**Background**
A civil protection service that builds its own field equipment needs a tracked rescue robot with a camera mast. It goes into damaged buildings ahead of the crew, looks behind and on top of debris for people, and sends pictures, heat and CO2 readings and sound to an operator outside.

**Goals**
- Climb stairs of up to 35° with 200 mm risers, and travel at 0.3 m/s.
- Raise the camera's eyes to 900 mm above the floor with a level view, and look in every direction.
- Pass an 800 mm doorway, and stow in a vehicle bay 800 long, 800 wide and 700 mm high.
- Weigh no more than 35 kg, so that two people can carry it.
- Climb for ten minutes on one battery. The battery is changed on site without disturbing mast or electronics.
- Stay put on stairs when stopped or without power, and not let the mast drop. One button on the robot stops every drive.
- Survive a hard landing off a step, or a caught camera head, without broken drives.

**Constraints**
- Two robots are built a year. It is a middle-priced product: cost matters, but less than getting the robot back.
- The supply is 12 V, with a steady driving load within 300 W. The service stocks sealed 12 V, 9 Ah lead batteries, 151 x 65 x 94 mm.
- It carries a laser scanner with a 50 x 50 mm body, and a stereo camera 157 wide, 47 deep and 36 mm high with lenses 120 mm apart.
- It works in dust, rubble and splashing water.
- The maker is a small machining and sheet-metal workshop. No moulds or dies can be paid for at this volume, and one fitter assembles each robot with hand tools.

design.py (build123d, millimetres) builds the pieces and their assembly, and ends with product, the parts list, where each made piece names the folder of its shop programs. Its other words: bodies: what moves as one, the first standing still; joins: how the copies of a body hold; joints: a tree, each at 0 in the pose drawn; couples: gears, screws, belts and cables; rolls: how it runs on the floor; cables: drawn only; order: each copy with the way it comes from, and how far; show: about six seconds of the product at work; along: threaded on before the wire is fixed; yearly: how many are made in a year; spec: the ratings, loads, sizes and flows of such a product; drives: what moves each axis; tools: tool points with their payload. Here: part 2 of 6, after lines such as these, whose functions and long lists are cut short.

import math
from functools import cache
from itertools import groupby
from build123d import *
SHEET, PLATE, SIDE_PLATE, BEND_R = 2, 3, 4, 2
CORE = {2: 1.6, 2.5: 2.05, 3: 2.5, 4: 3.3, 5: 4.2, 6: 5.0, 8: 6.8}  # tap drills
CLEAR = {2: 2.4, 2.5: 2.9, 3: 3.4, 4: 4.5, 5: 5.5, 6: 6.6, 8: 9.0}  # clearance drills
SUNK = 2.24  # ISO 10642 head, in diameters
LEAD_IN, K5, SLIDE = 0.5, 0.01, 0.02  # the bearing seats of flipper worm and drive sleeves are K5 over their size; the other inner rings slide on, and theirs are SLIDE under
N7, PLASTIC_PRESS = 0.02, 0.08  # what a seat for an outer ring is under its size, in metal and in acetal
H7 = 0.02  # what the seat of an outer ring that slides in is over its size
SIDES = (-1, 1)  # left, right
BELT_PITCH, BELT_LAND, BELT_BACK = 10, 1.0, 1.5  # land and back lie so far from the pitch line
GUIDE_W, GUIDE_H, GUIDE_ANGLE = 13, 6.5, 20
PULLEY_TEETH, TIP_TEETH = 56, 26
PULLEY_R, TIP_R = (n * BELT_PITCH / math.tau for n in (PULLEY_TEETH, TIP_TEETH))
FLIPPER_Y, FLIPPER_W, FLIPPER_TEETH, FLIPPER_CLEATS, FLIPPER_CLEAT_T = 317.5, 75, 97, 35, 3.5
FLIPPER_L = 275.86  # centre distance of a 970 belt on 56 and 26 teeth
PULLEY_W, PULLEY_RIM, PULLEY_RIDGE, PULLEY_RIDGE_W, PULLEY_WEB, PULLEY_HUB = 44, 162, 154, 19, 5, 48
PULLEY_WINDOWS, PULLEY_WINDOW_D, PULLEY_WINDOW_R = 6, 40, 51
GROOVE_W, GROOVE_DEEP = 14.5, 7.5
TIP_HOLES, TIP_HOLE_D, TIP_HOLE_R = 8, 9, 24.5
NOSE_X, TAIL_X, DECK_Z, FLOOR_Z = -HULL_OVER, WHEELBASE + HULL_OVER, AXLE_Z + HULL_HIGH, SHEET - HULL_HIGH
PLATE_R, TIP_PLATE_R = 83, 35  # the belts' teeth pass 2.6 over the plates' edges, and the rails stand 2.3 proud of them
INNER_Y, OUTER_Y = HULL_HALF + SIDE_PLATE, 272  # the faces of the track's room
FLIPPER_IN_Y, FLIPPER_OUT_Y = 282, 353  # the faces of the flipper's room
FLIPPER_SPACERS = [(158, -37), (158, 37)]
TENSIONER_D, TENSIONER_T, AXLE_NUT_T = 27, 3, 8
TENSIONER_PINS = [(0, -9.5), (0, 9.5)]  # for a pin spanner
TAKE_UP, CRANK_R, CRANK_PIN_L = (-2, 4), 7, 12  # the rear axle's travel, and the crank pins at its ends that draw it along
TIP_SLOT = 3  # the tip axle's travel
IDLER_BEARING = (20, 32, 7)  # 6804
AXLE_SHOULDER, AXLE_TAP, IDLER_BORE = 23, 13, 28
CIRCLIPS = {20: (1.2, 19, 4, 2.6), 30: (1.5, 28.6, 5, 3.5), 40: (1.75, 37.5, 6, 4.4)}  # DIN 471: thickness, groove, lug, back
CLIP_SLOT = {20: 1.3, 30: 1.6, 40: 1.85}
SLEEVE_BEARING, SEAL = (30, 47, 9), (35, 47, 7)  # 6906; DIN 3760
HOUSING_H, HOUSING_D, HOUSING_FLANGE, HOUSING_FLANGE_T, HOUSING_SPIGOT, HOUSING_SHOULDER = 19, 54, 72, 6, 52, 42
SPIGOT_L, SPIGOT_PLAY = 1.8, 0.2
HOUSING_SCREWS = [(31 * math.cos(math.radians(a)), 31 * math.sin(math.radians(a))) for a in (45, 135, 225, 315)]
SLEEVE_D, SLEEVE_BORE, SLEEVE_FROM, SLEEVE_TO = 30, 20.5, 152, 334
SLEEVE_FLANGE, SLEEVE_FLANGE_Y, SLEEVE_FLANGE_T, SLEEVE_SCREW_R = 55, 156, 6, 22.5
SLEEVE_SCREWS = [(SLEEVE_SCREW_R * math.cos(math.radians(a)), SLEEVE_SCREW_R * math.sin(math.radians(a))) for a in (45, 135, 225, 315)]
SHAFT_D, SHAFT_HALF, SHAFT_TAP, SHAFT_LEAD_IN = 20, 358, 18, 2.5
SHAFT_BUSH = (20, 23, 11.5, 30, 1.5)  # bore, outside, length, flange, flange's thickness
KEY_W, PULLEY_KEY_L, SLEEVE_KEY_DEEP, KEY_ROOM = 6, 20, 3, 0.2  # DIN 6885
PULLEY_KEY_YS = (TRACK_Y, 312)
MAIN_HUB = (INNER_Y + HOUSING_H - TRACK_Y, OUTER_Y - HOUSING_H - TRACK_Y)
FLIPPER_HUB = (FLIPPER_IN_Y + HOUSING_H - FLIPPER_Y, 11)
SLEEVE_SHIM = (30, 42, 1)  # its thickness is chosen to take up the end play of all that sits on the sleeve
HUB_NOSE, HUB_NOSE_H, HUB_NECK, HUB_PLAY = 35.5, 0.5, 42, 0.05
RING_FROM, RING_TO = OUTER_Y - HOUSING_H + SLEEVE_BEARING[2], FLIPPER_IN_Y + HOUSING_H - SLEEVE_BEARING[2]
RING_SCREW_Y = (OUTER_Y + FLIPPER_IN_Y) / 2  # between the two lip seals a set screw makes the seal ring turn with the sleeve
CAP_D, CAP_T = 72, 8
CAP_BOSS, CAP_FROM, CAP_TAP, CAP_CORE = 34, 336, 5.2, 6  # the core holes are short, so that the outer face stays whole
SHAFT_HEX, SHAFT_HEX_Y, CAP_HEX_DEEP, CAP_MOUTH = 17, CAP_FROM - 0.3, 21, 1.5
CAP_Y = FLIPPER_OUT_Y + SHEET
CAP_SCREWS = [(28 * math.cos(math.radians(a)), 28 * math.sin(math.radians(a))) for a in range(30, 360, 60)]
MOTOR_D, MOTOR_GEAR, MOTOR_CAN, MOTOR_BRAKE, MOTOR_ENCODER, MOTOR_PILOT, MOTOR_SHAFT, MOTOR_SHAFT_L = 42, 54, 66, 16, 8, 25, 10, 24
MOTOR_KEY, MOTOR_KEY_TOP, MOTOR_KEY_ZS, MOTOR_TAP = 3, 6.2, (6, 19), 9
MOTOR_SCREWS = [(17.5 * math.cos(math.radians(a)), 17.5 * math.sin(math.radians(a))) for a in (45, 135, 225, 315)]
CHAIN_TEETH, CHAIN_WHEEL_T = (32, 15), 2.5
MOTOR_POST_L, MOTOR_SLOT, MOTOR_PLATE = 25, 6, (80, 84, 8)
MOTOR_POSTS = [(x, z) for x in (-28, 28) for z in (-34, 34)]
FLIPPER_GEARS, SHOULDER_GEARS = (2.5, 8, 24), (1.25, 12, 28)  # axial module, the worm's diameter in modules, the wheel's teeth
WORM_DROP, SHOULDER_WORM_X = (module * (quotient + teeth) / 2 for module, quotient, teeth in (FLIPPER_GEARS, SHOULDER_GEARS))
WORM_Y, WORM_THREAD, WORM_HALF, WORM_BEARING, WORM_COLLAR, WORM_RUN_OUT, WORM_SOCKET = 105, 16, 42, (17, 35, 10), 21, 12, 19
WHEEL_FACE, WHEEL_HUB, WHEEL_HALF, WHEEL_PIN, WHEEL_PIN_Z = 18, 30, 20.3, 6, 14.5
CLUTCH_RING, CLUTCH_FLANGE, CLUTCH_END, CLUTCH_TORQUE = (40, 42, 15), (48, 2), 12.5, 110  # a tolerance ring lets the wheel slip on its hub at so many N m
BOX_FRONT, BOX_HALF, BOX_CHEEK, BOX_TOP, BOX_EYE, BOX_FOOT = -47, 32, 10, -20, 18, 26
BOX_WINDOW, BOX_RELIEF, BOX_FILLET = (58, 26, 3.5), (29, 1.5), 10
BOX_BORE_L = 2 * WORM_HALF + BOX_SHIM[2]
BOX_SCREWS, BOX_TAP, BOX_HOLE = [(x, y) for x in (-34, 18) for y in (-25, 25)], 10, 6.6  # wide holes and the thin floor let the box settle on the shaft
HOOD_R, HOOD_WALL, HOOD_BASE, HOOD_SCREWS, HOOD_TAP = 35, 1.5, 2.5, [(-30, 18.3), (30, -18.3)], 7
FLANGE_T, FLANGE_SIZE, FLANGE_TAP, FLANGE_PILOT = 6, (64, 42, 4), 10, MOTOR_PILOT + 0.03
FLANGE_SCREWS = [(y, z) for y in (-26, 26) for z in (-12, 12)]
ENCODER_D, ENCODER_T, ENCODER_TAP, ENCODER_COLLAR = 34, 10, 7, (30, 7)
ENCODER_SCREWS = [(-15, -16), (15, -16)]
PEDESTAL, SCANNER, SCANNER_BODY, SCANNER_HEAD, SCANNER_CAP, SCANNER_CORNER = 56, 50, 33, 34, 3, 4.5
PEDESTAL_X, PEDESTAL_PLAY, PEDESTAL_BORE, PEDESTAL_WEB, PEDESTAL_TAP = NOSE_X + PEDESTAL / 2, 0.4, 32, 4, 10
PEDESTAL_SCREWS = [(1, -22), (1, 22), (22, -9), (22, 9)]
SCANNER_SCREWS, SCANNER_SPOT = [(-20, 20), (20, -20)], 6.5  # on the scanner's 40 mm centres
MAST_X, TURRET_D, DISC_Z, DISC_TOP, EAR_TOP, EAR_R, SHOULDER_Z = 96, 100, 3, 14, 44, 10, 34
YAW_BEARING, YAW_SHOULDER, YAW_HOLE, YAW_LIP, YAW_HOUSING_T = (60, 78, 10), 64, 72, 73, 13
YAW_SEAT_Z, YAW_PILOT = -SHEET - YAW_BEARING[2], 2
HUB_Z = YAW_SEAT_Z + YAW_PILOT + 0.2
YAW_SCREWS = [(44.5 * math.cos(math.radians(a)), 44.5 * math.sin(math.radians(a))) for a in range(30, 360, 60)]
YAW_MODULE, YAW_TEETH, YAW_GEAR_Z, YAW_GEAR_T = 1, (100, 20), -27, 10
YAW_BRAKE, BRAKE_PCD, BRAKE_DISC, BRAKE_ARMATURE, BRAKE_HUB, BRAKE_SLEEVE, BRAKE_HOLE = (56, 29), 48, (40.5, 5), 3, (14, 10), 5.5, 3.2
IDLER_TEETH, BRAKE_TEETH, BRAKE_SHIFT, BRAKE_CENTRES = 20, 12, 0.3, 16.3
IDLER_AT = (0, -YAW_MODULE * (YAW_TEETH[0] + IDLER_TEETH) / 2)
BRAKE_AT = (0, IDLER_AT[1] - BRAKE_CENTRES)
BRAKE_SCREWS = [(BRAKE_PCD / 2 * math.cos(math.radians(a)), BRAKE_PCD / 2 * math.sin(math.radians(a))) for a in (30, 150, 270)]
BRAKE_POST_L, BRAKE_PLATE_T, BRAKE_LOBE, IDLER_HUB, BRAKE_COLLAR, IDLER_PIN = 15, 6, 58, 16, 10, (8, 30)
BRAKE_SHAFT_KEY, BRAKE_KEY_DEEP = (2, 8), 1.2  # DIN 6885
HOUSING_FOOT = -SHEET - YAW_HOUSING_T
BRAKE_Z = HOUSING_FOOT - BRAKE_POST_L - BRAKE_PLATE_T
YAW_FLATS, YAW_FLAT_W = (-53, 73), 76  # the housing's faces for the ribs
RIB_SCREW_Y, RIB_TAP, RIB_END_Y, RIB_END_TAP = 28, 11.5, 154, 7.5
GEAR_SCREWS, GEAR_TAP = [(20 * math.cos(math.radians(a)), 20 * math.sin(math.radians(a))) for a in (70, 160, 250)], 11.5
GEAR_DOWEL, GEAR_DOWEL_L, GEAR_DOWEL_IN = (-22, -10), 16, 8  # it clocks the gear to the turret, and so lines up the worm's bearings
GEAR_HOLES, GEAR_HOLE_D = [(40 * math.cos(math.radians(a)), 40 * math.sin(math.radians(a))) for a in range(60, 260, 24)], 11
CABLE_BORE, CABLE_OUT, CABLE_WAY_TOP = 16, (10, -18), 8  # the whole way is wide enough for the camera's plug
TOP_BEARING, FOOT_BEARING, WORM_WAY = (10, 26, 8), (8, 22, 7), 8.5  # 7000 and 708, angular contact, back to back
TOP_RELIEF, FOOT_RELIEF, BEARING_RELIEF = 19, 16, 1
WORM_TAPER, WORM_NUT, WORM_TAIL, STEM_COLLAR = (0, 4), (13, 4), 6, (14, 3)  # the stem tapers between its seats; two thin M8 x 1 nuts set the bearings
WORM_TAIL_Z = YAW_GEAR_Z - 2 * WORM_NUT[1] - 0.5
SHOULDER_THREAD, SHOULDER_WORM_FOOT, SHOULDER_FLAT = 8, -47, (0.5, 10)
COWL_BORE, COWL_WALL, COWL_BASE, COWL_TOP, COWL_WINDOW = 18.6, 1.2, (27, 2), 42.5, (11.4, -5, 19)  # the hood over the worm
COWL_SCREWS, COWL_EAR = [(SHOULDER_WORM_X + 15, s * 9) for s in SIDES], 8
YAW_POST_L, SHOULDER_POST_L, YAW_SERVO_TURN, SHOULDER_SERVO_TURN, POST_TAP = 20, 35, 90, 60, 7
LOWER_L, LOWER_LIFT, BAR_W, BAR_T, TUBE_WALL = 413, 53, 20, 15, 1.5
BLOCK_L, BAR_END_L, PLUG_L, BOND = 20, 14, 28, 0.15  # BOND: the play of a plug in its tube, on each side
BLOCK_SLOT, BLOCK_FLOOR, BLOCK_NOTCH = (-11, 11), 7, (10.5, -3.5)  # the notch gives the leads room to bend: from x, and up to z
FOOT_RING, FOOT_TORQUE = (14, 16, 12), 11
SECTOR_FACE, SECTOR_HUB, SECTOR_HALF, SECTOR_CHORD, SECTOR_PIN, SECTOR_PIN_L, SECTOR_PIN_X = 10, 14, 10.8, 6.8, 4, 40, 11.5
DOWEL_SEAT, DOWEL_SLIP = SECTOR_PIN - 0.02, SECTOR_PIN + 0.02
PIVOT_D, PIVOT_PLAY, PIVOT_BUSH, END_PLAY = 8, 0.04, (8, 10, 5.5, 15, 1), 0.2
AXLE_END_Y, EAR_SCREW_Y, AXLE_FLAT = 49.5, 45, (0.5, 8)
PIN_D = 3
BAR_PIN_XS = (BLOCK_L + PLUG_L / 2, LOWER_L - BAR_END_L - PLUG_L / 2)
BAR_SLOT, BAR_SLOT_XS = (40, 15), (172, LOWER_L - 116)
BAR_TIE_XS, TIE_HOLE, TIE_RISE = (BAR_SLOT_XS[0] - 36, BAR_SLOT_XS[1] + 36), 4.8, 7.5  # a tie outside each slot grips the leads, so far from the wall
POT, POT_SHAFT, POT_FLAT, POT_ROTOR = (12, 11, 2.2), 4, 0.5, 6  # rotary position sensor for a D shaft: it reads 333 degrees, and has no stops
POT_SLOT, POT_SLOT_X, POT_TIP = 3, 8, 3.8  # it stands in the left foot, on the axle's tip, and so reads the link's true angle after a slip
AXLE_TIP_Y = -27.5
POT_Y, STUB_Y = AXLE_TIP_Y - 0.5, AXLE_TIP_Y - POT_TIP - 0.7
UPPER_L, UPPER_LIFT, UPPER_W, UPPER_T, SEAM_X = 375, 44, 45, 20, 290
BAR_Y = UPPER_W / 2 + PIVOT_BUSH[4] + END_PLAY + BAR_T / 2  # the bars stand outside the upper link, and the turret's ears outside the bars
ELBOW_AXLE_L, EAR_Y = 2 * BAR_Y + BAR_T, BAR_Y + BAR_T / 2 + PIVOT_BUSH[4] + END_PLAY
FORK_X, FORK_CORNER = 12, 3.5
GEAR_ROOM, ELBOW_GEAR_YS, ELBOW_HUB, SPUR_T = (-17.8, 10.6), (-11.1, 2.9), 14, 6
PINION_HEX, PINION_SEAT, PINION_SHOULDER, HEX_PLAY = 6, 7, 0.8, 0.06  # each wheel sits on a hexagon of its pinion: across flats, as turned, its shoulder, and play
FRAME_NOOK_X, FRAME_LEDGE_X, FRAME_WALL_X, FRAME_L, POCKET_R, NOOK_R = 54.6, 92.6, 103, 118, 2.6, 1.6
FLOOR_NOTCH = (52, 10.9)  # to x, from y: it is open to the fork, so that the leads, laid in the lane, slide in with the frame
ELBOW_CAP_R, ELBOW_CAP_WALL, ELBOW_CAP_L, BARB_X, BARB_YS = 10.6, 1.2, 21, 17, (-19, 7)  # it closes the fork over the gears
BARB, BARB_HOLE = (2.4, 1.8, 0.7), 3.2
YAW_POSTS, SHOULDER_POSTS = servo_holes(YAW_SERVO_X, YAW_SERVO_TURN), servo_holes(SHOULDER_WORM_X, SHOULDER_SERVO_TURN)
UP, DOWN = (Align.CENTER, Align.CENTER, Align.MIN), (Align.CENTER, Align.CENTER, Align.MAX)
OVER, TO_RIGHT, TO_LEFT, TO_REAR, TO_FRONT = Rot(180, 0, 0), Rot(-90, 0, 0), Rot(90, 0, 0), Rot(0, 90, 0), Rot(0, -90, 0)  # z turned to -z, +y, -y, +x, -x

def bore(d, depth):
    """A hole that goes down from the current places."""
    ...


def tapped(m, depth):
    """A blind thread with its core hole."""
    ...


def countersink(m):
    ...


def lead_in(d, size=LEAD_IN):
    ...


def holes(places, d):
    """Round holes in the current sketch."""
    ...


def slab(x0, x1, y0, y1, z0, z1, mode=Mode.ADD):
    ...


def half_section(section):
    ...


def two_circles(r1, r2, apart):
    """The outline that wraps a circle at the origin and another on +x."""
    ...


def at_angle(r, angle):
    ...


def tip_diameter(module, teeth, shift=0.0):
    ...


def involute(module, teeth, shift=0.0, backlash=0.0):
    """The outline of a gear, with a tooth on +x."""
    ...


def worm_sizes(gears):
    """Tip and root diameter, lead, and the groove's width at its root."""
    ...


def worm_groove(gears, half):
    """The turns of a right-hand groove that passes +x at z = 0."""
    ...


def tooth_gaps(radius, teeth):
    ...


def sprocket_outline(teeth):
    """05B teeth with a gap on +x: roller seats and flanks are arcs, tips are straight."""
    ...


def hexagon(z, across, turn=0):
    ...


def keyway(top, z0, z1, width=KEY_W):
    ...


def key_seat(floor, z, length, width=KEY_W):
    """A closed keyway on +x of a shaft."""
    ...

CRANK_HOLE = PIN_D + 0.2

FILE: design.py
def flipper_outline():
    with BuildSketch() as outline:
        add(two_circles(PLATE_R, TIP_PLATE_R, FLIPPER_L))
        holes(FLIPPER_SPACERS, CLEAR[4])
        with Locations((FLIPPER_L, 0)):
            SlotCenterToCenter(TIP_SLOT, CLEAR[6], mode=Mode.SUBTRACT)
    return outline.sketch


@cache
def make_inner_flipper_plate():
    with BuildPart() as plate:
        with BuildSketch():
            add(flipper_outline())
            holes([(0, 0)], HOUSING_SPIGOT + SPIGOT_PLAY)
            holes(HOUSING_SCREWS, CLEAR[4])
        extrude(amount=SHEET)
    return plate.part


@cache
def make_outer_flipper_plate():
    with BuildPart() as plate:
        with BuildSketch():
            add(flipper_outline())
            holes([(0, 0)], CAP_BOSS + SPIGOT_PLAY)
            holes(CAP_SCREWS, CLEAR[4])
        extrude(amount=SHEET)
    return plate.part


TENSIONER_SECTION = [(CLEAR[6], 0), (TENSIONER_D, 0), (TENSIONER_D, TENSIONER_T, LEAD_IN), (CLEAR[6], TENSIONER_T)]
AXLE_NUT_SECTION = [(6, 0), (TENSIONER_D, 0), (TENSIONER_D, AXLE_NUT_T, LEAD_IN), (6, AXLE_NUT_T)]


@cache
def make_tensioner():
    """It turns the rear axle by the outer crank pin; both pins stand in the plates, so both ends go back alike. The screw then clamps it all."""
    with BuildPart() as disc:
        revolve(half_section(TENSIONER_SECTION), Axis.Z)
        with Locations(*[(x, y, TENSIONER_T) for x, y in [(CRANK_R, 0), *TENSIONER_PINS]]):
            bore(CRANK_HOLE, TENSIONER_T)
    return disc.part


@cache
def make_axle_nut():
    """It covers the slot inside the hull, and the inner crank pin keeps it from turning."""
    with BuildPart() as nut:
        revolve(half_section(AXLE_NUT_SECTION), Axis.Z)
        with Locations(Pos(CRANK_R, 0, 0) * OVER):
            bore(CRANK_HOLE, TENSIONER_T + 1)
    return nut.part


def axle_section(length):
    size, half, seat = IDLER_BEARING[0], length / 2, PULLEY_W / 2
    d, groove, slot = size - SLIDE, CIRCLIPS[size][1], CLIP_SLOT[size]
    return [(0, -half), (AXLE_SHOULDER, -half, LEAD_IN), (AXLE_SHOULDER, -seat), (d, -seat), (d, seat), (groove, seat), (groove, seat + slot), (d, seat + slot), (d, half, LEAD_IN), (0, half)]


REAR_AXLE_L, TIP_AXLE_L = OUTER_Y - INNER_Y, FLIPPER_OUT_Y - FLIPPER_IN_Y
CRANK_SEATS = [CRANK_PIN_L - TENSIONER_T - plate for plate in (SIDE_PLATE, SHEET)]  # how deep the inner and the outer pin go in


@cache
def make_rear_axle():
    with BuildPart() as axle:
        revolve(half_section(axle_section(REAR_AXLE_L)), Axis.Z)
        Cylinder(CLEAR[6] / 2, REAR_AXLE_L, mode=Mode.SUBTRACT)
        for s, deep in zip(SIDES, CRANK_SEATS):
            with Locations(Pos(CRANK_R, 0, s * REAR_AXLE_L / 2) * (Pos() if s > 0 else OVER)):
                bore(PIN_D, deep)
    return axle.part


@cache
def make_tip_axle():
    with BuildPart() as axle:
        revolve(half_section(axle_section(TIP_AXLE_L)), Axis.Z)
        with Locations(Pos(0, 0, TIP_AXLE_L / 2), Pos(0, 0, -TIP_AXLE_L / 2) * OVER):
            tapped(6, AXLE_TAP)
    return axle.part


# ======== Pulleys
def rim_section(pitch_r):
    """The turned rim with its guide groove, from -z to +z."""
    d, half = 2 * (pitch_r - BELT_LAND), PULLEY_W / 2
    floor = GROOVE_W / 2 - GROOVE_DEEP * math.tan(math.radians(GUIDE_ANGLE))
    return [(d, -half, LEAD_IN), (d, -GROOVE_W / 2), (d - 2 * GROOVE_DEEP, -floor), (d - 2 * GROOVE_DEEP, floor), (d, GROOVE_W / 2), (d, half, LEAD_IN)]


def idler_bore():
    """Two bearing seats, from +z to -z."""
    seat, half, wide = IDLER_BEARING[1] - PLASTIC_PRESS, PULLEY_W / 2, IDLER_BEARING[2]
    return [(seat, half, LEAD_IN), (seat, half - wide), (IDLER_BORE, half - wide), (IDLER_BORE, wide - half), (seat, wide - half), (seat, -half, LEAD_IN)]


PULLEY_BORE = SLEEVE_D + HUB_PLAY
PULLEY_KEYWAY = SLEEVE_D / 2 - SLEEVE_KEY_DEEP + KEY_W + KEY_ROOM
MAIN_PULLEY_SECTION = [
    *rim_section(PULLEY_R), (HUB_NECK, PULLEY_W / 2), (HUB_NECK, MAIN_HUB[1] - HUB_NOSE_H), (HUB_NOSE, MAIN_HUB[1] - HUB_NOSE_H), (HUB_NOSE, MAIN_HUB[1]),
    (PULLEY_BORE, MAIN_HUB[1], LEAD_IN), (PULLEY_BORE, MAIN_HUB[0], LEAD_IN), (HUB_NOSE, MAIN_HUB[0]), (HUB_NOSE, MAIN_HUB[0] + HUB_NOSE_H),
    (HUB_NECK, MAIN_HUB[0] + HUB_NOSE_H), (HUB_NECK, -PULLEY_W / 2)]
FLIPPER_PULLEY_SECTION = [
    *rim_section(PULLEY_R), (PULLEY_HUB + 4, PULLEY_W / 2), (PULLEY_HUB + 4, FLIPPER_HUB[1]), (PULLEY_BORE, FLIPPER_HUB[1], LEAD_IN),
    (PULLEY_BORE, FLIPPER_HUB[0], LEAD_IN), (PULLEY_HUB + 4, FLIPPER_HUB[0]), (PULLEY_HUB + 4, -PULLEY_W / 2)]
REAR_IDLER_SECTION, TIP_IDLER_SECTION = rim_section(PULLEY_R) + idler_bore(), rim_section(TIP_R) + idler_bore()
PULLEY_WINDOW_AT = [at_angle(PULLEY_WINDOW_R, math.tau * (k + 0.5) / PULLEY_WINDOWS) for k in range(PULLEY_WINDOWS)]
TIP_HOLE_AT = [at_angle(TIP_HOLE_R, math.tau * k / TIP_HOLES) for k in range(TIP_HOLES)]


def large_pulley(section):
    with BuildPart() as pulley:
        revolve(half_section(section), Axis.Z)
        for s in SIDES:
            revolve(half_section([(PULLEY_HUB, s * PULLEY_W), (PULLEY_HUB, s * PULLEY_WEB / 2), (PULLEY_RIDGE, s * PULLEY_WEB / 2), (PULLEY_RIDGE, s * PULLEY_RIDGE_W / 2),
                                  (PULLEY_RIM, s * PULLEY_RIDGE_W / 2), (PULLEY_RIM, s * PULLEY_W)]), Axis.Z, mode=Mode.SUBTRACT)
        with Locations(*PULLEY_WINDOW_AT):
            Cylinder(PULLEY_WINDOW_D / 2, PULLEY_W, mode=Mode.SUBTRACT)
        extrude(tooth_gaps(PULLEY_R - BELT_LAND, PULLEY_TEETH), PULLEY_W, both=True, mode=Mode.SUBTRACT)
    return pulley.part


@cache
def make_main_pulley():
    with BuildPart() as pulley:
        add(large_pulley(MAIN_PULLEY_SECTION))
        keyway(PULLEY_KEYWAY, *MAIN_HUB)
    return pulley.part


@cache
def make_flipper_pulley():
    with BuildPart() as pulley:
        add(large_pulley(FLIPPER_PULLEY_SECTION))
        revolve(half_section([(HUB_NOSE, -PULLEY_W), (PULLEY_HUB + 1, -PULLEY_W), (PULLEY_HUB + 1, FLIPPER_HUB[0] + HUB_NOSE_H), (HUB_NOSE, FLIPPER_HUB[0] + HUB_NOSE_H)]), Axis.Z, mode=Mode.SUBTRACT)
        keyway(PULLEY_KEYWAY, *FLIPPER_HUB)
    return pulley.part


@cache
def make_rear_idler():
    return large_pulley(REAR_IDLER_SECTION)


@cache
def make_tip_idler():
    with BuildPart() as idler:
        revolve(half_section(TIP_IDLER_SECTION), Axis.Z)
        with Locations(*TIP_HOLE_AT):
            Cylinder(TIP_HOLE_D / 2, PULLEY_W, mode=Mode.SUBTRACT)
        extrude(tooth_gaps(TIP_R - BELT_LAND, TIP_TEETH), PULLEY_W, both=True, mode=Mode.SUBTRACT)
    return idler.part


# ======== Front axis
HOUSING_SECTION = [
    (SEAL[1], -SPIGOT_L, LEAD_IN), (HOUSING_SPIGOT, -SPIGOT_L, 0.3), (HOUSING_SPIGOT, 0), (HOUSING_FLANGE, 0, 0.3), (HOUSING_FLANGE, HOUSING_FLANGE_T, LEAD_IN),
    (HOUSING_D, HOUSING_FLANGE_T), (HOUSING_D, HOUSING_H, LEAD_IN), (SLEEVE_BEARING[1] + H7, HOUSING_H, LEAD_IN), (SLEEVE_BEARING[1] + H7, HOUSING_H - SLEEVE_BEARING[2]),
    (HOUSING_SHOULDER, HOUSING_H - SLEEVE_BEARING[2]), (HOUSING_SHOULDER, SEAL[2]), (SEAL[1], SEAL[2])]


@cache
def make_bearing_housing():
    with BuildPart() as housing:
        revolve(half_section(HOUSING_SECTION), Axis.Z)
        with Locations(*[(x, y, HOUSING_FLANGE_T) for x, y in HOUSING_SCREWS]):
            bore(4, HOUSING_FLANGE_T)
    return housing.part


SLEEVE_CLIP_Y, BUSH_SEAT = FLIPPER_Y + FLIPPER_HUB[1] + SLEEVE_SHIM[2], SHAFT_BUSH[2] - SHAFT_BUSH[4] + 0.3
SLEEVE_SEAT, SLEEVE_LAND = SLEEVE_D + K5, SLEEVE_D - SLIDE  # the three bearings grip their seats, which are masked against the anodising, and slide over the lands between
SLEEVE_SEATS = [(y, y + SLEEVE_BEARING[2]) for y in (INNER_Y + HOUSING_H - SLEEVE_BEARING[2], OUTER_Y - HOUSING_H, RING_TO)]


def sleeve_section(seat=SLEEVE_SEAT, land=SLEEVE_LAND):
    groove = CIRCLIPS[SLEEVE_D][1]
    seats = [corner for y0, y1 in SLEEVE_SEATS for corner in ((land, y0), (seat, y0), (seat, y1), (land, y1))][1:]
    return [(d, y - SLEEVE_FROM, *chamfer) for d, y, *chamfer in [
        (SHAFT_BUSH[1], SLEEVE_FROM, LEAD_IN), (SEAL[0], SLEEVE_FROM, LEAD_IN), (SEAL[0], SLEEVE_FLANGE_Y), (SLEEVE_FLANGE, SLEEVE_FLANGE_Y, 0.3),
        (SLEEVE_FLANGE, SLEEVE_FLANGE_Y + SLEEVE_FLANGE_T, 0.3), (SEAL[0], SLEEVE_FLANGE_Y + SLEEVE_FLANGE_T), (SEAL[0], SLEEVE_SEATS[0][0], LEAD_IN), *seats,
        (land, SLEEVE_CLIP_Y), (groove, SLEEVE_CLIP_Y), (groove, SLEEVE_CLIP_Y + CLIP_SLOT[SLEEVE_D]), (land, SLEEVE_CLIP_Y + CLIP_SLOT[SLEEVE_D]),
        (land, SLEEVE_TO, LEAD_IN), (SHAFT_BUSH[1], SLEEVE_TO, LEAD_IN), (SHAFT_BUSH[1], SLEEVE_TO - BUSH_SEAT), (SLEEVE_BORE, SLEEVE_TO - BUSH_SEAT),
        (SLEEVE_BORE, SLEEVE_FROM + BUSH_SEAT), (SHAFT_BUSH[1], SLEEVE_FROM + BUSH_SEAT)]]


@cache
def make_drive_sleeve():
    with BuildPart() as sleeve:
        revolve(half_section(sleeve_section()), Axis.Z)
        for y in PULLEY_KEY_YS:
            extrude(key_seat(SLEEVE_D / 2 - SLEEVE_KEY_DEEP, y - SLEEVE_FROM, PULLEY_KEY_L), KEY_W, mode=Mode.SUBTRACT)
        with Locations(*[Pos(x, y, SLEEVE_FLANGE_Y - SLEEVE_FROM) * OVER for x, y in SLEEVE_SCREWS]):
            bore(4, SLEEVE_FLANGE_T)
    return sleeve.part


RING_SECTION = [(PULLEY_BORE, 0, 0.3), (SEAL[0], 0, LEAD_IN), (SEAL[0], RING_TO - RING_FROM, LEAD_IN), (PULLEY_BORE, RING_TO - RING_FROM, 0.3)]


@cache
def make_seal_ring():
    with BuildPart() as ring:
        revolve(half_section(RING_SECTION), Axis.Z)
        with Locations(Pos(SEAL[0] / 2, 0, RING_SCREW_Y - RING_FROM) * TO_REAR):
            bore(3, SEAL[0] / 2)
    return ring.part


@cache
def make_chain_wheel():
    with BuildPart() as wheel:
        with BuildSketch():
            add(sprocket_outline(CHAIN_TEETH[0]))
            holes([(0, 0)], SEAL[0] + SPIGOT_PLAY)
            holes(SLEEVE_SCREWS, CLEAR[4])
        extrude(amount=CHAIN_WHEEL_T)
    return wheel.part


@cache
def make_motor_plate():
    with BuildPart() as plate:
        with BuildSketch():
            RectangleRounded(*MOTOR_PLATE)
            holes([(0, 0)], MOTOR_PILOT + SPIGOT_PLAY)
            holes(MOTOR_SCREWS, CLEAR[4])
            with Locations(*MOTOR_POSTS):
                SlotCenterToCenter(MOTOR_SLOT, CLEAR[5], mode=Mode.SUBTRACT)  # to tighten the chain
        extrude(amount=PLATE)
        with Locations(*[(x, y, PLATE) for x, y in MOTOR_SCREWS]):
            countersink(4)
    return plate.part


SHAFT_PIN_Z = -WORM_Y + WHEEL_PIN_Z


@cache
def make_flipper_shaft():
    """Its hexagons lead it through the bushes."""
    with BuildPart() as shaft:
        Cylinder(SHAFT_D / 2, 2 * SHAFT_HEX_Y)
        extrude(hexagon(0, SHAFT_HEX), SHAFT_HALF, both=True)
        ends = shaft.edges().group_by(Axis.Z)
        chamfer(ends[0] + ends[-1], SHAFT_LEAD_IN)
        with Locations(Pos(0, 0, SHAFT_HALF), Pos(0, 0, -SHAFT_HALF) * OVER):
            tapped(8, SHAFT_TAP)
        with Locations(Pos(SHAFT_D / 2, 0, SHAFT_PIN_Z) * TO_REAR):
            bore(WHEEL_PIN, SHAFT_D)
    return shaft.part


SHAFT_SEAT = SHAFT_D + 0.02
CAP_HEX = SHAFT_HEX + HEX_PLAY
CAP_SECTION = [
    (CAP_HEX, CAP_FROM - CAP_Y, CAP_MOUTH), (CAP_BOSS, CAP_FROM - CAP_Y, LEAD_IN), (CAP_BOSS, 0), (CAP_D, 0, 0.3), (CAP_D, CAP_T, 0.8), (SUNK * 8 + 0.6, CAP_T), (SUNK * 8 + 0.6, CAP_T - 0.1),
    (CLEAR[8], CAP_T - 0.1 - (SUNK * 8 + 0.6 - CLEAR[8]) / 2), (CLEAR[8], SHAFT_HALF - CAP_Y), (CAP_HEX, SHAFT_HALF - CAP_Y)]
CAP_SCREW_Y = CAP_Y + CAP_T - 0.4


@cache
def make_hub_cap():
    with BuildPart() as cap:
        revolve(half_section(CAP_SECTION), Axis.Z)
        extrude(hexagon(CAP_FROM - CAP_Y, CAP_HEX), CAP_HEX_DEEP, mode=Mode.SUBTRACT)
        with Locations(*[Pos(x, y) * OVER for x, y in CAP_SCREWS]):
            bore(4, CAP_TAP)
            bore(CORE[4], CAP_CORE)
    return cap.part

# ======== Flipper gearbox
def flipper_worm_section(more=0):
    tip, root, _, _ = worm_sizes(FLIPPER_GEARS)
    seat, neck, d, collar = WORM_HALF - WORM_BEARING[2], root - 0.2, WORM_BEARING[0] + K5 + more, WORM_COLLAR
    half = [(tip, WORM_THREAD, 1), (neck, WORM_THREAD), (neck, WORM_THREAD + WORM_RUN_OUT), (collar, WORM_THREAD + WORM_RUN_OUT), (collar, seat),
            (d, seat), (d, WORM_HALF, LEAD_IN + more / 2)]
    return [(0, -WORM_HALF), *((d, -z, *chamfer) for d, z, *chamfer in half[::-1]), *half,
            (MOTOR_SHAFT + 0.02, WORM_HALF, LEAD_IN), (MOTOR_SHAFT + 0.02, WORM_HALF - WORM_SOCKET), (0, WORM_HALF - WORM_SOCKET)]


WORM_KEYWAY_TO = WORM_HALF + FLANGE_T - MOTOR_KEY_ZS[1] - 0.5


@cache
def make_flipper_worm():
    with BuildPart() as worm:
        revolve(half_section(flipper_worm_section()), Axis.Z)
        for turn in worm_groove(FLIPPER_GEARS, WORM_THREAD):
            add(turn, mode=Mode.SUBTRACT)
        keyway(MOTOR_KEY_TOP + KEY_ROOM, WORM_KEYWAY_TO, WORM_HALF, MOTOR_KEY)
    return worm.part


HUB_CLIP_Z = -WHEEL_FACE / 2 - CLIP_SLOT[CLUTCH_RING[0]]
CLUTCH_SECTION = [
    (SHAFT_SEAT, -WHEEL_HALF, LEAD_IN), (WHEEL_HUB, -WHEEL_HALF, LEAD_IN), (WHEEL_HUB, -CLUTCH_END), (CLUTCH_RING[0], -CLUTCH_END, LEAD_IN), (CLUTCH_RING[0], HUB_CLIP_Z),
    (CIRCLIPS[CLUTCH_RING[0]][1], HUB_CLIP_Z), (CIRCLIPS[CLUTCH_RING[0]][1], -WHEEL_FACE / 2), (CLUTCH_RING[0], -WHEEL_FACE / 2), (CLUTCH_RING[0], WHEEL_FACE / 2),
    (CLUTCH_FLANGE[0], WHEEL_FACE / 2), (CLUTCH_FLANGE[0], WHEEL_FACE / 2 + CLUTCH_FLANGE[1], 0.3), (WHEEL_HUB, WHEEL_FACE / 2 + CLUTCH_FLANGE[1]),
    (WHEEL_HUB, WHEEL_HALF, LEAD_IN), (SHAFT_SEAT, WHEEL_HALF, LEAD_IN)]


@cache
def make_clutch_hub():
    """The wheel sits on a tolerance ring between its flange and a circlip."""
    with BuildPart() as hub:
        revolve(half_section(CLUTCH_SECTION), Axis.Z)
        with Locations(Pos(WHEEL_HUB / 2, 0, WHEEL_PIN_Z) * TO_REAR):
            bore(WHEEL_PIN, WHEEL_HUB)
    return hub.part


@cache
def make_worm_box():
    reach = math.hypot(BOX_FOOT, BOX_TOP)
    touch = at_angle(BOX_EYE, math.atan2(BOX_TOP, BOX_FOOT) + math.acos(BOX_EYE / reach))
    with BuildPart() as box:
        slab(BOX_FRONT, WORM_HALF, -BOX_HALF, BOX_HALF, FLOOR_Z, BOX_TOP)
        with BuildSketch(Plane.XZ.offset(BOX_HALF), Plane.XZ.offset(BOX_CHEEK - BOX_HALF)):
            with BuildLine():
                Polyline((-touch[0], touch[1]), (-BOX_FOOT, BOX_TOP), (BOX_FOOT, BOX_TOP), touch)
                ThreePointArc(touch, (0, BOX_EYE), (-touch[0], touch[1]))
            make_face()
        extrude(amount=-BOX_CHEEK)
        fillet([e for e in box.edges().filter_by(Axis.Y) if abs(e.center().Z - BOX_TOP) < 0.01 and abs(abs(e.center().X) - BOX_FOOT) < 0.01], BOX_FILLET)
        with Locations(Pos(0, BOX_HALF, 0) * TO_RIGHT):
            bore(SHAFT_BUSH[1], 2 * BOX_HALF)
        with BuildSketch(Plane.XY.offset(BOX_TOP)):
            RectangleRounded(*BOX_WINDOW)
        extrude(amount=-BOX_CHEEK, mode=Mode.SUBTRACT)
        with Locations(Pos(WORM_HALF, 0, -WORM_DROP) * TO_REAR):
            bore(WORM_BEARING[1], BOX_BORE_L)
            bore(BOX_RELIEF[0], BOX_BORE_L + BOX_RELIEF[1])
            lead_in(WORM_BEARING[1])
        with Locations(*[Pos(WORM_HALF, y, z - WORM_DROP) * TO_REAR for y, z in FLANGE_SCREWS]):
            tapped(4, FLANGE_TAP)
        with Locations(*[Pos(x, y, FLOOR_Z) * OVER for x, y in BOX_SCREWS]):
            tapped(5, BOX_TAP)
        with Locations(*[Pos(x, -BOX_HALF, z) * TO_LEFT for x, z in ENCODER_SCREWS]):
            tapped(3, ENCODER_TAP)
        with Locations(*[(x, y, BOX_TOP) for x, y in HOOD_SCREWS]):
            tapped(3, HOOD_TAP)
    return box.part


def arch(r):
    """Round over the shaft, and straight down to the worm box."""
    with BuildSketch(Plane.XZ) as section:
        with BuildLine():
            Polyline((r, 0), (r, BOX_TOP), (-r, BOX_TOP), (-r, 0))
            ThreePointArc((-r, 0), (0, r), (r, 0))
        make_face()
    return section.sketch


@cache
def make_box_hood():
    """It keeps the grease in the worm box."""
    half, wide, hub = BOX_HALF - BOX_CHEEK - END_PLAY, BOX_WINDOW[1] / 2, WHEEL_HUB / 2 + HOOD_WALL
    with BuildPart() as hood:
        slab(-HOOD_R - 5, HOOD_R + 5, -half, half, BOX_TOP, BOX_TOP + HOOD_BASE)
        fillet(hood.edges().filter_by(Axis.Z), 2)
        extrude(arch(HOOD_R + HOOD_WALL), wide + HOOD_WALL, both=True)
        extrude(arch(hub + HOOD_WALL), half, both=True)
        extrude(arch(HOOD_R), wide, both=True, mode=Mode.SUBTRACT)
        extrude(arch(hub), half, both=True, mode=Mode.SUBTRACT)
        with Locations(*[(x, y, BOX_TOP + HOOD_BASE) for x, y in HOOD_SCREWS]):
            bore(CLEAR[3], HOOD_BASE)
    return hood.part


@cache
def make_motor_flange():
    with BuildPart() as flange:
        with BuildSketch():
            RectangleRounded(*FLANGE_SIZE)
            holes([(0, 0)], FLANGE_PILOT)
            holes(MOTOR_SCREWS + FLANGE_SCREWS, CLEAR[4])
        extrude(amount=FLANGE_T)
        with Locations(*[Pos(x, y) * OVER for x, y in MOTOR_SCREWS]):
            countersink(4)
    return flange.part


# ======== Scanner pedestal
PEDESTAL_FLOOR = PEDESTAL - SCANNER_BODY


@cache
def make_scanner_pedestal():
    with BuildPart() as pedestal:
        Box(PEDESTAL, PEDESTAL, PEDESTAL, align=UP)
        with BuildSketch(Plane.XY.offset(PEDESTAL)):
            RectangleRounded(SCANNER + PEDESTAL_PLAY, SCANNER + PEDESTAL_PLAY, SCANNER_CORNER)
        extrude(amount=-SCANNER_BODY, mode=Mode.SUBTRACT)
        with Locations(OVER):
            bore(PEDESTAL_BORE, PEDESTAL_FLOOR)
        with Locations(*[Pos(x, y) * OVER for x, y in SCANNER_SCREWS]):
            bore(SCANNER_SPOT, PEDESTAL_FLOOR - PEDESTAL_WEB)
            bore(CLEAR[3], PEDESTAL_FLOOR)
        with Locations(*[Pos(x, y) * OVER for x, y in PEDESTAL_SCREWS]):
            tapped(4, PEDESTAL_TAP)
    return pedestal.part


# ======== Turret
RIB_TAPS = [(x, s * RIB_SCREW_Y, -YAW_HOUSING_T / 2) for x in YAW_FLATS for s in SIDES]
BRAKE_POSTS = [(BRAKE_AT[0] + x, BRAKE_AT[1] + y) for x, y in BRAKE_SCREWS]


@cache
def make_yaw_housing():
    with BuildPart() as housing:
        with BuildSketch() as outline:
            Circle(TURRET_D / 2)
            split(bisect_by=Plane.XZ, keep=Keep.BOTTOM)
            with Locations((sum(YAW_FLATS) / 2, 0)):
                RectangleRounded(YAW_FLATS[1] - YAW_FLATS[0], YAW_FLAT_W, 2)
            SlotCenterPoint((0, BRAKE_AT[1] / 2), BRAKE_AT, BRAKE_LOBE)
            fillet([v for v in outline.vertices() if abs(abs(v.Y) - YAW_FLAT_W / 2) < 0.01 and abs(v.X) < YAW_FLAT_W / 2], 7)
            holes([(0, 0)], YAW_LIP)
            holes(YAW_SCREWS, 4)
            holes(YAW_POSTS + BRAKE_POSTS, 3)
            holes([IDLER_AT], IDLER_PIN[0] - N7)
            holes([BRAKE_AT], PIVOT_BUSH[1])
        extrude(amount=-YAW_HOUSING_T)
        bore(YAW_BEARING[1] - N7, YAW_BEARING[2])
        lead_in(YAW_BEARING[1])
        with Locations(*[Pos(p) * (TO_REAR if p[0] > 0 else TO_FRONT) for p in RIB_TAPS]):
            tapped(4, RIB_TAP)
        for at, d in ((IDLER_AT, IDLER_PIN[0]), (BRAKE_AT, PIVOT_BUSH[1])):
            with Locations(Pos(*at, -YAW_HOUSING_T) * OVER):
                lead_in(d)
    return housing.part


TURRET_SECTION = [(0, HUB_Z), (YAW_BEARING[0] - SLIDE, HUB_Z, LEAD_IN), (YAW_BEARING[0] - SLIDE, -SHEET), (YAW_SHOULDER, -SHEET), (YAW_SHOULDER, DISC_Z),
                  (TURRET_D, DISC_Z, LEAD_IN), (TURRET_D, EAR_TOP), (0, EAR_TOP)]
EAR_X = math.sqrt((TURRET_D / 2) ** 2 - EAR_Y ** 2)


@cache
def make_turret():
    with BuildPart() as turret:
        revolve(half_section(TURRET_SECTION), Axis.Z)
        with BuildSketch(Plane.XZ) as waste:
            with Locations((0, DISC_TOP)):
                Rectangle(2 * TURRET_D, 2 * EAR_TOP, align=(Align.CENTER, Align.MIN))
            with Locations((0, EAR_TOP)):
                RectangleRounded(2 * EAR_X, 2 * EAR_TOP, EAR_R, align=(Align.CENTER, Align.MAX), mode=Mode.SUBTRACT)
        extrude(amount=TURRET_D, both=True, mode=Mode.SUBTRACT)
        slab(-TURRET_D, TURRET_D, -EAR_Y, EAR_Y, DISC_TOP, EAR_TOP, Mode.SUBTRACT)
        with Locations(Pos(0, TURRET_D / 2, SHOULDER_Z) * TO_RIGHT):
            bore(PIVOT_D, TURRET_D)
        with Locations(*[(0, s * EAR_SCREW_Y, EAR_TOP) for s in SIDES]):
            bore(4, EAR_TOP - SHOULDER_Z)
        with Locations((SHOULDER_WORM_X, 0, DISC_TOP)):
            bore(TOP_BEARING[1] - N7, TOP_BEARING[2])
            bore(TOP_RELIEF, TOP_BEARING[2] + BEARING_RELIEF)
            bore(TOP_BEARING[0] + 1, DISC_TOP - WORM_TAPER[0] + 1)
            bore(WORM_WAY, DISC_TOP - HUB_Z)
            lead_in(TOP_BEARING[1])
        with Locations((*CABLE_OUT, DISC_TOP)):
            bore(CABLE_BORE, DISC_TOP - HUB_Z)
            lead_in(CABLE_BORE)
        with BuildSketch(Plane.XY.offset(HUB_Z)):
            SlotCenterPoint((CABLE_OUT[0] / 2, CABLE_OUT[1] / 2), CABLE_OUT, CABLE_BORE)
        extrude(amount=CABLE_WAY_TOP - HUB_Z, mode=Mode.SUBTRACT)
        with Locations(*[Pos(x, y, HUB_Z) * OVER for x, y in GEAR_SCREWS]):
            tapped(4, GEAR_TAP)
        with Locations(Pos(*GEAR_DOWEL, HUB_Z) * OVER):
            bore(DOWEL_SEAT, GEAR_DOWEL_IN + 1)
        with Locations(*[(x, y, DISC_TOP) for x, y in COWL_SCREWS]):
            tapped(3, HOOD_TAP)
    return turret.part


@cache
def make_worm_hood():
    """It keeps grit off the shoulder's worm; the sector reaches in through its window."""
    (base, thick), (wide, edge, sill) = COWL_BASE, COWL_WINDOW
    with BuildPart() as hood:
        with BuildSketch(Plane.XY.offset(DISC_TOP)):
            with Locations((SHOULDER_WORM_X, 0)):
                Circle(base / 2)
            for x, y in COWL_SCREWS:
                SlotCenterPoint(((x + SHOULDER_WORM_X) / 2, y / 2), (x, y), COWL_EAR)
            holes(COWL_SCREWS, CLEAR[3])
        extrude(amount=thick)
        with Locations((SHOULDER_WORM_X, 0, DISC_TOP)):
            Cylinder(COWL_BORE / 2 + COWL_WALL, COWL_TOP + COWL_WALL - DISC_TOP, align=UP)
            Cylinder(COWL_BORE / 2, COWL_TOP - DISC_TOP, align=UP, mode=Mode.SUBTRACT)
        slab(0, SHOULDER_WORM_X + edge, -wide / 2, wide / 2, sill, COWL_TOP + COWL_WALL, Mode.SUBTRACT)
    return hood.part


YAW_GEAR_TOP, YAW_BACKLASH = YAW_SEAT_Z + YAW_PILOT, 0.08
YAW_GEAR_BOSS = [(YAW_SHOULDER, YAW_GEAR_Z + YAW_GEAR_T), (YAW_SHOULDER, YAW_SEAT_Z), (YAW_BEARING[0] - SLIDE, YAW_SEAT_Z), (YAW_BEARING[0] - SLIDE, YAW_GEAR_TOP, LEAD_IN),
                 (CABLE_BORE, YAW_GEAR_TOP, 1), (CABLE_BORE, YAW_GEAR_Z, 1)]


@cache
def make_yaw_gear():
    with BuildPart() as gear:
        with BuildSketch(Plane.XY.offset(YAW_GEAR_Z)):
            add(involute(YAW_MODULE, YAW_TEETH[0], 0, YAW_BACKLASH))
            holes([(0, 0)], YAW_BEARING[0])
            holes(GEAR_HOLES, GEAR_HOLE_D)
        extrude(amount=YAW_GEAR_T)
        revolve(half_section([(YAW_SHOULDER, YAW_GEAR_Z), *YAW_GEAR_BOSS]), Axis.Z)
        with Locations(Pos(SHOULDER_WORM_X, 0, YAW_GEAR_Z) * OVER):
            bore(FOOT_BEARING[1] - N7, FOOT_BEARING[2])
            bore(FOOT_RELIEF, FOOT_BEARING[2] + BEARING_RELIEF)
            bore(WORM_WAY, YAW_GEAR_TOP - YAW_GEAR_Z)
            lead_in(FOOT_BEARING[1])
        with Locations(*[(x, y, YAW_GEAR_TOP) for x, y in GEAR_SCREWS]):
            bore(CLEAR[4], YAW_GEAR_TOP - YAW_GEAR_Z)
        with Locations((*GEAR_DOWEL, YAW_GEAR_TOP)):
            bore(DOWEL_SLIP, YAW_GEAR_TOP - YAW_GEAR_Z)
        with Locations(*[Pos(x, y, YAW_GEAR_Z) * OVER for x, y in SHOULDER_POSTS]):
            tapped(3, POST_TAP)
    return gear.part


BRAKE_GEAR_ZS = (YAW_GEAR_Z, YAW_GEAR_Z + YAW_GEAR_T)
BRAKE_ROOM = (BRAKE_Z + BRAKE_PLATE_T + PIVOT_BUSH[4] + END_PLAY, HOUSING_FOOT - PIVOT_BUSH[4] - END_PLAY)  # between the flanges of the bushes
BRAKE_KEY_Z, BRAKE_KEY_FLOOR = BRAKE_Z - BRAKE_HUB[1] / 2, PIVOT_D / 2 - BRAKE_KEY_DEEP


def brake_gear_section(teeth, shift, hub):
    """Teeth between two collars, from below."""
    tip, (low, high), (z0, z1) = tip_diameter(YAW_MODULE, teeth, shift), BRAKE_ROOM, BRAKE_GEAR_ZS
    return [(hub, low), (hub, z0), (tip, z0), (tip, z1), (hub, z1), (hub, high)]


def brake_gear(section, teeth, shift):
    with BuildPart() as gear:
        revolve(half_section(section), Axis.Z)
        with BuildSketch(Plane.XY.offset(YAW_GEAR_Z)):
            Circle(YAW_MODULE * teeth)
            add(involute(YAW_MODULE, teeth, shift, YAW_BACKLASH), mode=Mode.SUBTRACT)
        extrude(amount=YAW_GEAR_T, mode=Mode.SUBTRACT)
    return gear.part


BRAKE_IDLER_SECTION = [(PIVOT_BUSH[1], BRAKE_ROOM[0], LEAD_IN), *brake_gear_section(IDLER_TEETH, 0, IDLER_HUB), (PIVOT_BUSH[1], BRAKE_ROOM[1], LEAD_IN)]
JOURNAL, JOURNAL_ZS = PIVOT_D - PIVOT_PLAY, (BRAKE_Z - BRAKE_HUB[1] - 1, HOUSING_FOOT + PIVOT_BUSH[2])
BRAKE_PINION_SECTION = [
    (0, JOURNAL_ZS[0]), (JOURNAL, JOURNAL_ZS[0], LEAD_IN), (JOURNAL, BRAKE_ROOM[0]), *brake_gear_section(BRAKE_TEETH, BRAKE_SHIFT, BRAKE_COLLAR),
    (JOURNAL, BRAKE_ROOM[1]), (JOURNAL, JOURNAL_ZS[1], LEAD_IN), (0, JOURNAL_ZS[1])]
BRAKE_PLATE_SECTION = [(PIVOT_BUSH[1], 0), (YAW_BRAKE[0], 0, 0.3), (YAW_BRAKE[0], BRAKE_PLATE_T, 0.3), (PIVOT_BUSH[1], BRAKE_PLATE_T, LEAD_IN)]
IDLER_PIN_SEAT = 4  # the idler's pin ends in the brake plate, and locates it
IDLER_PIN_Z = BRAKE_Z + BRAKE_PLATE_T - IDLER_PIN_SEAT + 1


@cache
def make_brake_idler():
    """It sets the brake off so far that the shoulder's servo swings past it."""
    return brake_gear(BRAKE_IDLER_SECTION, IDLER_TEETH, 0)


@cache
def make_brake_pinion():
    with BuildPart() as shaft:
        add(brake_gear(BRAKE_PINION_SECTION, BRAKE_TEETH, BRAKE_SHIFT))
        extrude(key_seat(BRAKE_KEY_FLOOR, BRAKE_KEY_Z, *BRAKE_SHAFT_KEY[::-1]), PIVOT_D, mode=Mode.SUBTRACT)
    return shaft.part


@cache
def make_brake_plate():
    """The brake's disc rubs on its underside."""
    with BuildPart() as plate:
        revolve(half_section(BRAKE_PLATE_SECTION), Axis.Z)
        with Locations(*[(x, y, BRAKE_PLATE_T) for x, y in BRAKE_SCREWS]):
            bore(BRAKE_HOLE, BRAKE_PLATE_T)
        with Locations((0, BRAKE_CENTRES, BRAKE_PLATE_T)):
            bore(IDLER_PIN[0] + SLIDE, IDLER_PIN_SEAT)
    return plate.part


def shoulder_worm_section():
    """From the worm's middle."""
    tip, root, _, _ = worm_sizes(SHOULDER_GEARS)
    neck, top, low, (collar, high) = root - 0.2, TOP_BEARING[0] - SLIDE, FOOT_BEARING[0] - SLIDE, STEM_COLLAR
    stem = [(0, SHOULDER_WORM_FOOT), (WORM_TAIL, SHOULDER_WORM_FOOT, LEAD_IN), (WORM_TAIL, WORM_TAIL_Z), (low, WORM_TAIL_Z, 0.7), (low, WORM_TAPER[0]), (top, WORM_TAPER[1]),
            (top, DISC_TOP), (collar, DISC_TOP), (collar, DISC_TOP + high), (neck, DISC_TOP + high)]
    return [*((d, z - SHOULDER_Z, *chamfer) for d, z, *chamfer in stem), (neck, -SHOULDER_THREAD), (tip, -SHOULDER_THREAD, 0.8), (tip, SHOULDER_THREAD, 0.8), (0, SHOULDER_THREAD)]


@cache
def make_shoulder_worm():
    foot = SHOULDER_WORM_FOOT - SHOULDER_Z
    with BuildPart() as worm:
        revolve(half_section(shoulder_worm_section()), Axis.Z)
        for turn in worm_groove(SHOULDER_GEARS, SHOULDER_THREAD):
            add(turn, mode=Mode.SUBTRACT)
        slab(WORM_TAIL / 2 - SHOULDER_FLAT[0], WORM_TAIL, -WORM_TAIL, WORM_TAIL, foot, foot + SHOULDER_FLAT[1], Mode.SUBTRACT)
    return worm.part


def pin_section(d, length, chamfer=LEAD_IN):
    return [(0, -length / 2), (d - PIVOT_PLAY, -length / 2, chamfer), (d - PIVOT_PLAY, length / 2, chamfer), (0, length / 2)]


POT_PIN, POT_PIN_FLAT = POT_SHAFT - PIVOT_PLAY, POT_SHAFT / 2 - POT_FLAT - PIVOT_PLAY / 2
STUB_L = AXLE_END_Y + STUB_Y


def shoulder_axle_section(d=PIVOT_D - PIVOT_PLAY):
    return [(0, -AXLE_END_Y), (d, -AXLE_END_Y, LEAD_IN), (d, -AXLE_TIP_Y, LEAD_IN), (POT_PIN, -AXLE_TIP_Y), (POT_PIN, POT_TIP - AXLE_TIP_Y, 0.3), (0, POT_TIP - AXLE_TIP_Y)]


@cache
def make_shoulder_axle():
    """It comes from the right. The set screw on its flat clocks it, and its D-shaped tip holds the angle sensor's rotor."""
    with BuildPart() as axle:
        revolve(half_section(shoulder_axle_section()), Axis.Z)
        slab(-PIVOT_D, PIVOT_D, PIVOT_D / 2 - AXLE_FLAT[0], PIVOT_D, -AXLE_END_Y, AXLE_FLAT[1] - AXLE_END_Y, Mode.SUBTRACT)
        slab(-PIVOT_D, PIVOT_D, POT_PIN_FLAT, PIVOT_D, 0.3 - AXLE_TIP_Y, POT_TIP - AXLE_TIP_Y, Mode.SUBTRACT)
    return axle.part


@cache
def make_shoulder_stub():
    with BuildPart() as stub:
        revolve(half_section(pin_section(PIVOT_D, STUB_L)), Axis.Z)
    return stub.part


# ======== Lower link
PLUG_W, PLUG_T = BAR_W - 2 * (TUBE_WALL + BOND), BAR_T - 2 * (TUBE_WALL + BOND)
BLOCK_HALF, BAR_L = BAR_Y - BAR_T / 2 - END_PLAY, LOWER_L - BLOCK_L - BAR_END_L


def round_end(thick, length):
    """The side of a link's end: round about the origin, square at x = length."""
    with BuildSketch(Plane.XZ) as end:
        Circle(thick / 2)
        with Locations((length / 2, 0)):
            Rectangle(abs(length), thick)
    return end.sketch


def plug(x, ys, width, thick):
    """The sections of spigots that are bonded or screwed into a tube."""
    with BuildSketch(Plane.YZ.offset(x)) as section:
        with Locations(*[(y, 0) for y in ys]):
            RectangleRounded(width, thick, 1)
    return section.sketch


@cache
def make_shoulder_block():
    with BuildPart() as block:
        extrude(round_end(BAR_W, BLOCK_L), BLOCK_HALF, both=True)
        slab(-BAR_W, BLOCK_L, *BLOCK_SLOT, -BAR_W, BLOCK_FLOOR, Mode.SUBTRACT)
        slab(BLOCK_NOTCH[0], BLOCK_L, -BLOCK_HALF, 0, -BAR_W, BLOCK_NOTCH[1], Mode.SUBTRACT)
        with Locations(Pos(0, BLOCK_HALF, 0) * TO_RIGHT):
            bore(FOOT_RING[1], 2 * BLOCK_HALF)
        with Locations(Pos(0, BLOCK_HALF, 0) * TO_RIGHT, Pos(0, -BLOCK_HALF, 0) * TO_LEFT):
            lead_in(FOOT_RING[1], 0.3)
        with Locations(Pos(SECTOR_PIN_X, BLOCK_HALF, 0) * TO_RIGHT):
            bore(DOWEL_SEAT, 2 * BLOCK_HALF)
    return block.part


FOOT_SPIGOT = BAR_Y - BLOCK_SLOT[1]  # its end, from the bar's middle
FOOT_SLOT_Y = BAR_Y + POT_Y - POT_SLOT / 2


@cache
def make_right_foot():
    with BuildPart() as foot:
        extrude(round_end(BAR_W, BLOCK_L), BAR_T / 2, both=True)
        extrude(plug(BLOCK_L, [0], PLUG_T, PLUG_W), PLUG_L)
        chamfer(foot.edges().group_by(Axis.X)[-1], LEAD_IN)
        with BuildSketch(Plane.XZ):
            Circle(FOOT_RING[0] / 2)
        extrude(amount=FOOT_SPIGOT)
        chamfer(foot.edges().group_by(Axis.Y)[0], LEAD_IN)
        with Locations(Pos(0, BAR_T / 2, 0) * TO_RIGHT):
            bore(PIVOT_BUSH[1], BAR_T / 2 + FOOT_SPIGOT)
        with Locations(Pos(0, BAR_T / 2, 0) * TO_RIGHT, Pos(0, -FOOT_SPIGOT, 0) * TO_LEFT):
            lead_in(PIVOT_BUSH[1])
        with Locations((BAR_PIN_XS[0], 0, BAR_W / 2)):
            bore(PIN_D, BAR_W)
    return foot.part


@cache
def make_left_foot():
    """The right foot turned over, with a slot for the shoulder's angle sensor."""
    with BuildPart() as foot:
        add(make_right_foot(), rotation=(180, 0, 0))
        with BuildSketch(Plane.XY.offset(POT[1] / 2)):
            with Locations((POT_SLOT_X, FOOT_SLOT_Y)):
                SlotOverall(2 * BAR_W, POT_SLOT, align=(Align.MAX, Align.CENTER))
        extrude(amount=-BAR_W, mode=Mode.SUBTRACT)
    return foot.part


@cache
def make_right_bar():
    with BuildPart() as bar:
        with BuildSketch(Plane.YZ):
            Rectangle(BAR_T, BAR_W)
            Rectangle(BAR_T - 2 * TUBE_WALL, BAR_W - 2 * TUBE_WALL, mode=Mode.SUBTRACT)
        extrude(amount=BAR_L)
        with Locations(*[(x - BLOCK_L, 0, BAR_W / 2) for x in BAR_PIN_XS]):
            bore(PIN_D, BAR_W)
    return bar.part


@cache
def make_left_bar():
    """It carries the mast's leads, through two slots in its inner wall."""
    with BuildPart() as bar:
        add(make_right_bar())
        with BuildSketch(Plane.XZ):
            with Locations(*[(x - BLOCK_L, 0) for x in BAR_SLOT_XS]):
                SlotOverall(*BAR_SLOT)
            with Locations(*[(x - BLOCK_L, 0) for x in BAR_TIE_XS]):
                Circle(TIE_HOLE / 2)
        extrude(amount=-BAR_T, mode=Mode.SUBTRACT)
    return bar.part


@cache
def make_bar_end():
    with BuildPart() as end:
        extrude(round_end(BAR_W, -BAR_END_L), BAR_T / 2, both=True)
        extrude(plug(-BAR_END_L, [0], PLUG_T, PLUG_W), -PLUG_L)
        chamfer(end.edges().group_by(Axis.X)[0], LEAD_IN)
        with Locations(Pos(0, BAR_T / 2, 0) * TO_RIGHT):
            bore(PIVOT_D, BAR_T)
        with Locations(Pos(0, BAR_T / 2, 0) * TO_RIGHT, Pos(0, -BAR_T / 2, 0) * TO_LEFT):
            lead_in(PIVOT_D)
        with Locations((0, 0, BAR_W / 2), (BAR_PIN_XS[1] - LOWER_L, 0, BAR_W / 2)):
            bore(PIN_D, BAR_W)
    return end.part


ELBOW_TURN = 180 - LOWER_LIFT - UPPER_LIFT
GEAR_END = GEAR_ROOM[1] - END_PLAY
GEAR_PIN_Y = (ELBOW_GEAR_YS[1] + GEAR_END) / 2
ELBOW_AXLE_HOLES = [(-BAR_Y, 0), (BAR_Y, 0), (GEAR_PIN_Y, ELBOW_TURN - 90)]  # place and turn of each cross hole


@cache
def make_elbow_axle():
    with BuildPart() as axle:
        revolve(half_section(pin_section(PIVOT_D, ELBOW_AXLE_L)), Axis.Z)
        with Locations(*[Location((0, 0, z), (0, 0, turn)) for z, turn in ELBOW_AXLE_HOLES[:2]]):
            Cylinder(PIN_D / 2, 2 * PIVOT_D, rotation=(90, 0, 0), mode=Mode.SUBTRACT)
        with Locations(Location((0, 0, GEAR_PIN_Y), (0, 0, ELBOW_AXLE_HOLES[2][1]))):
            Cylinder(PIN_D / 2, 2 * PIVOT_D, rotation=(0, 90, 0), mode=Mode.SUBTRACT)
    return axle.part


# ======== Upper link
@cache
def make_upper_link():
    inside = UPPER_W - 2 * TUBE_WALL
    with BuildPart() as tube:
        extrude(round_end(UPPER_T, SEAM_X), UPPER_W / 2, both=True)
        slab(-UPPER_T, SEAM_X, -inside / 2, inside / 2, TUBE_WALL - UPPER_T / 2, UPPER_T / 2 - TUBE_WALL, Mode.SUBTRACT)
        with BuildSketch():
            with Locations((FORK_X, 0)):
                RectangleRounded(2 * UPPER_T, inside, FORK_CORNER, align=(Align.MAX, Align.CENTER))
        extrude(amount=UPPER_T, both=True, mode=Mode.SUBTRACT)
        with Locations(Pos(0, UPPER_W / 2, 0) * TO_RIGHT):
            bore(PIVOT_BUSH[1], UPPER_W)
        with Locations(*[Pos(x, y, -UPPER_T / 2) * OVER for x, y in UPPER_SCREWS]):
            bore(CLEAR[3], TUBE_WALL)
        with BuildSketch():
            with Locations((0, FLOOR_NOTCH[1])):
                RectangleRounded(FLOOR_NOTCH[0], inside / 2 - FLOOR_NOTCH[1], NOOK_R, align=(Align.MIN, Align.MIN))
        extrude(amount=-UPPER_T, mode=Mode.SUBTRACT)
        with Locations(*[(x, y, UPPER_T / 2) for x, y in BARBS]):
            bore(BARB_HOLE, UPPER_T)
    return tube.part


BARBS = [(BARB_X, y) for y in BARB_YS]


@cache
def make_elbow_cap():
    """It is pushed over the fork, until its barbs drop into the tube's holes."""
    lies, (length, wide, high) = UPPER_T / 2 + 0.1, BARB
    with BuildPart() as cap:
        with BuildSketch(Plane.XZ):
            for out, mode in ((ELBOW_CAP_WALL, Mode.ADD), (0, Mode.SUBTRACT)):
                side = [(0, ELBOW_CAP_R + out), (FORK_X, lies + out), (ELBOW_CAP_L, lies + out)]
                Circle(ELBOW_CAP_R + out, mode=mode)
                Polygon(*side[::-1], *((x, -z) for x, z in side), align=None, mode=mode)
        extrude(amount=UPPER_W / 2, both=True)
        with BuildSketch(*[Plane.XZ.offset(-y) for y in BARB_YS]):
            with Locations((BARB_X - length / 2, lies)):
                Polygon((0, 0), (0, -high), (length, 0), align=None)
            mirror(about=Plane.XZ)
        extrude(amount=wide / 2, both=True)
    return cap.part
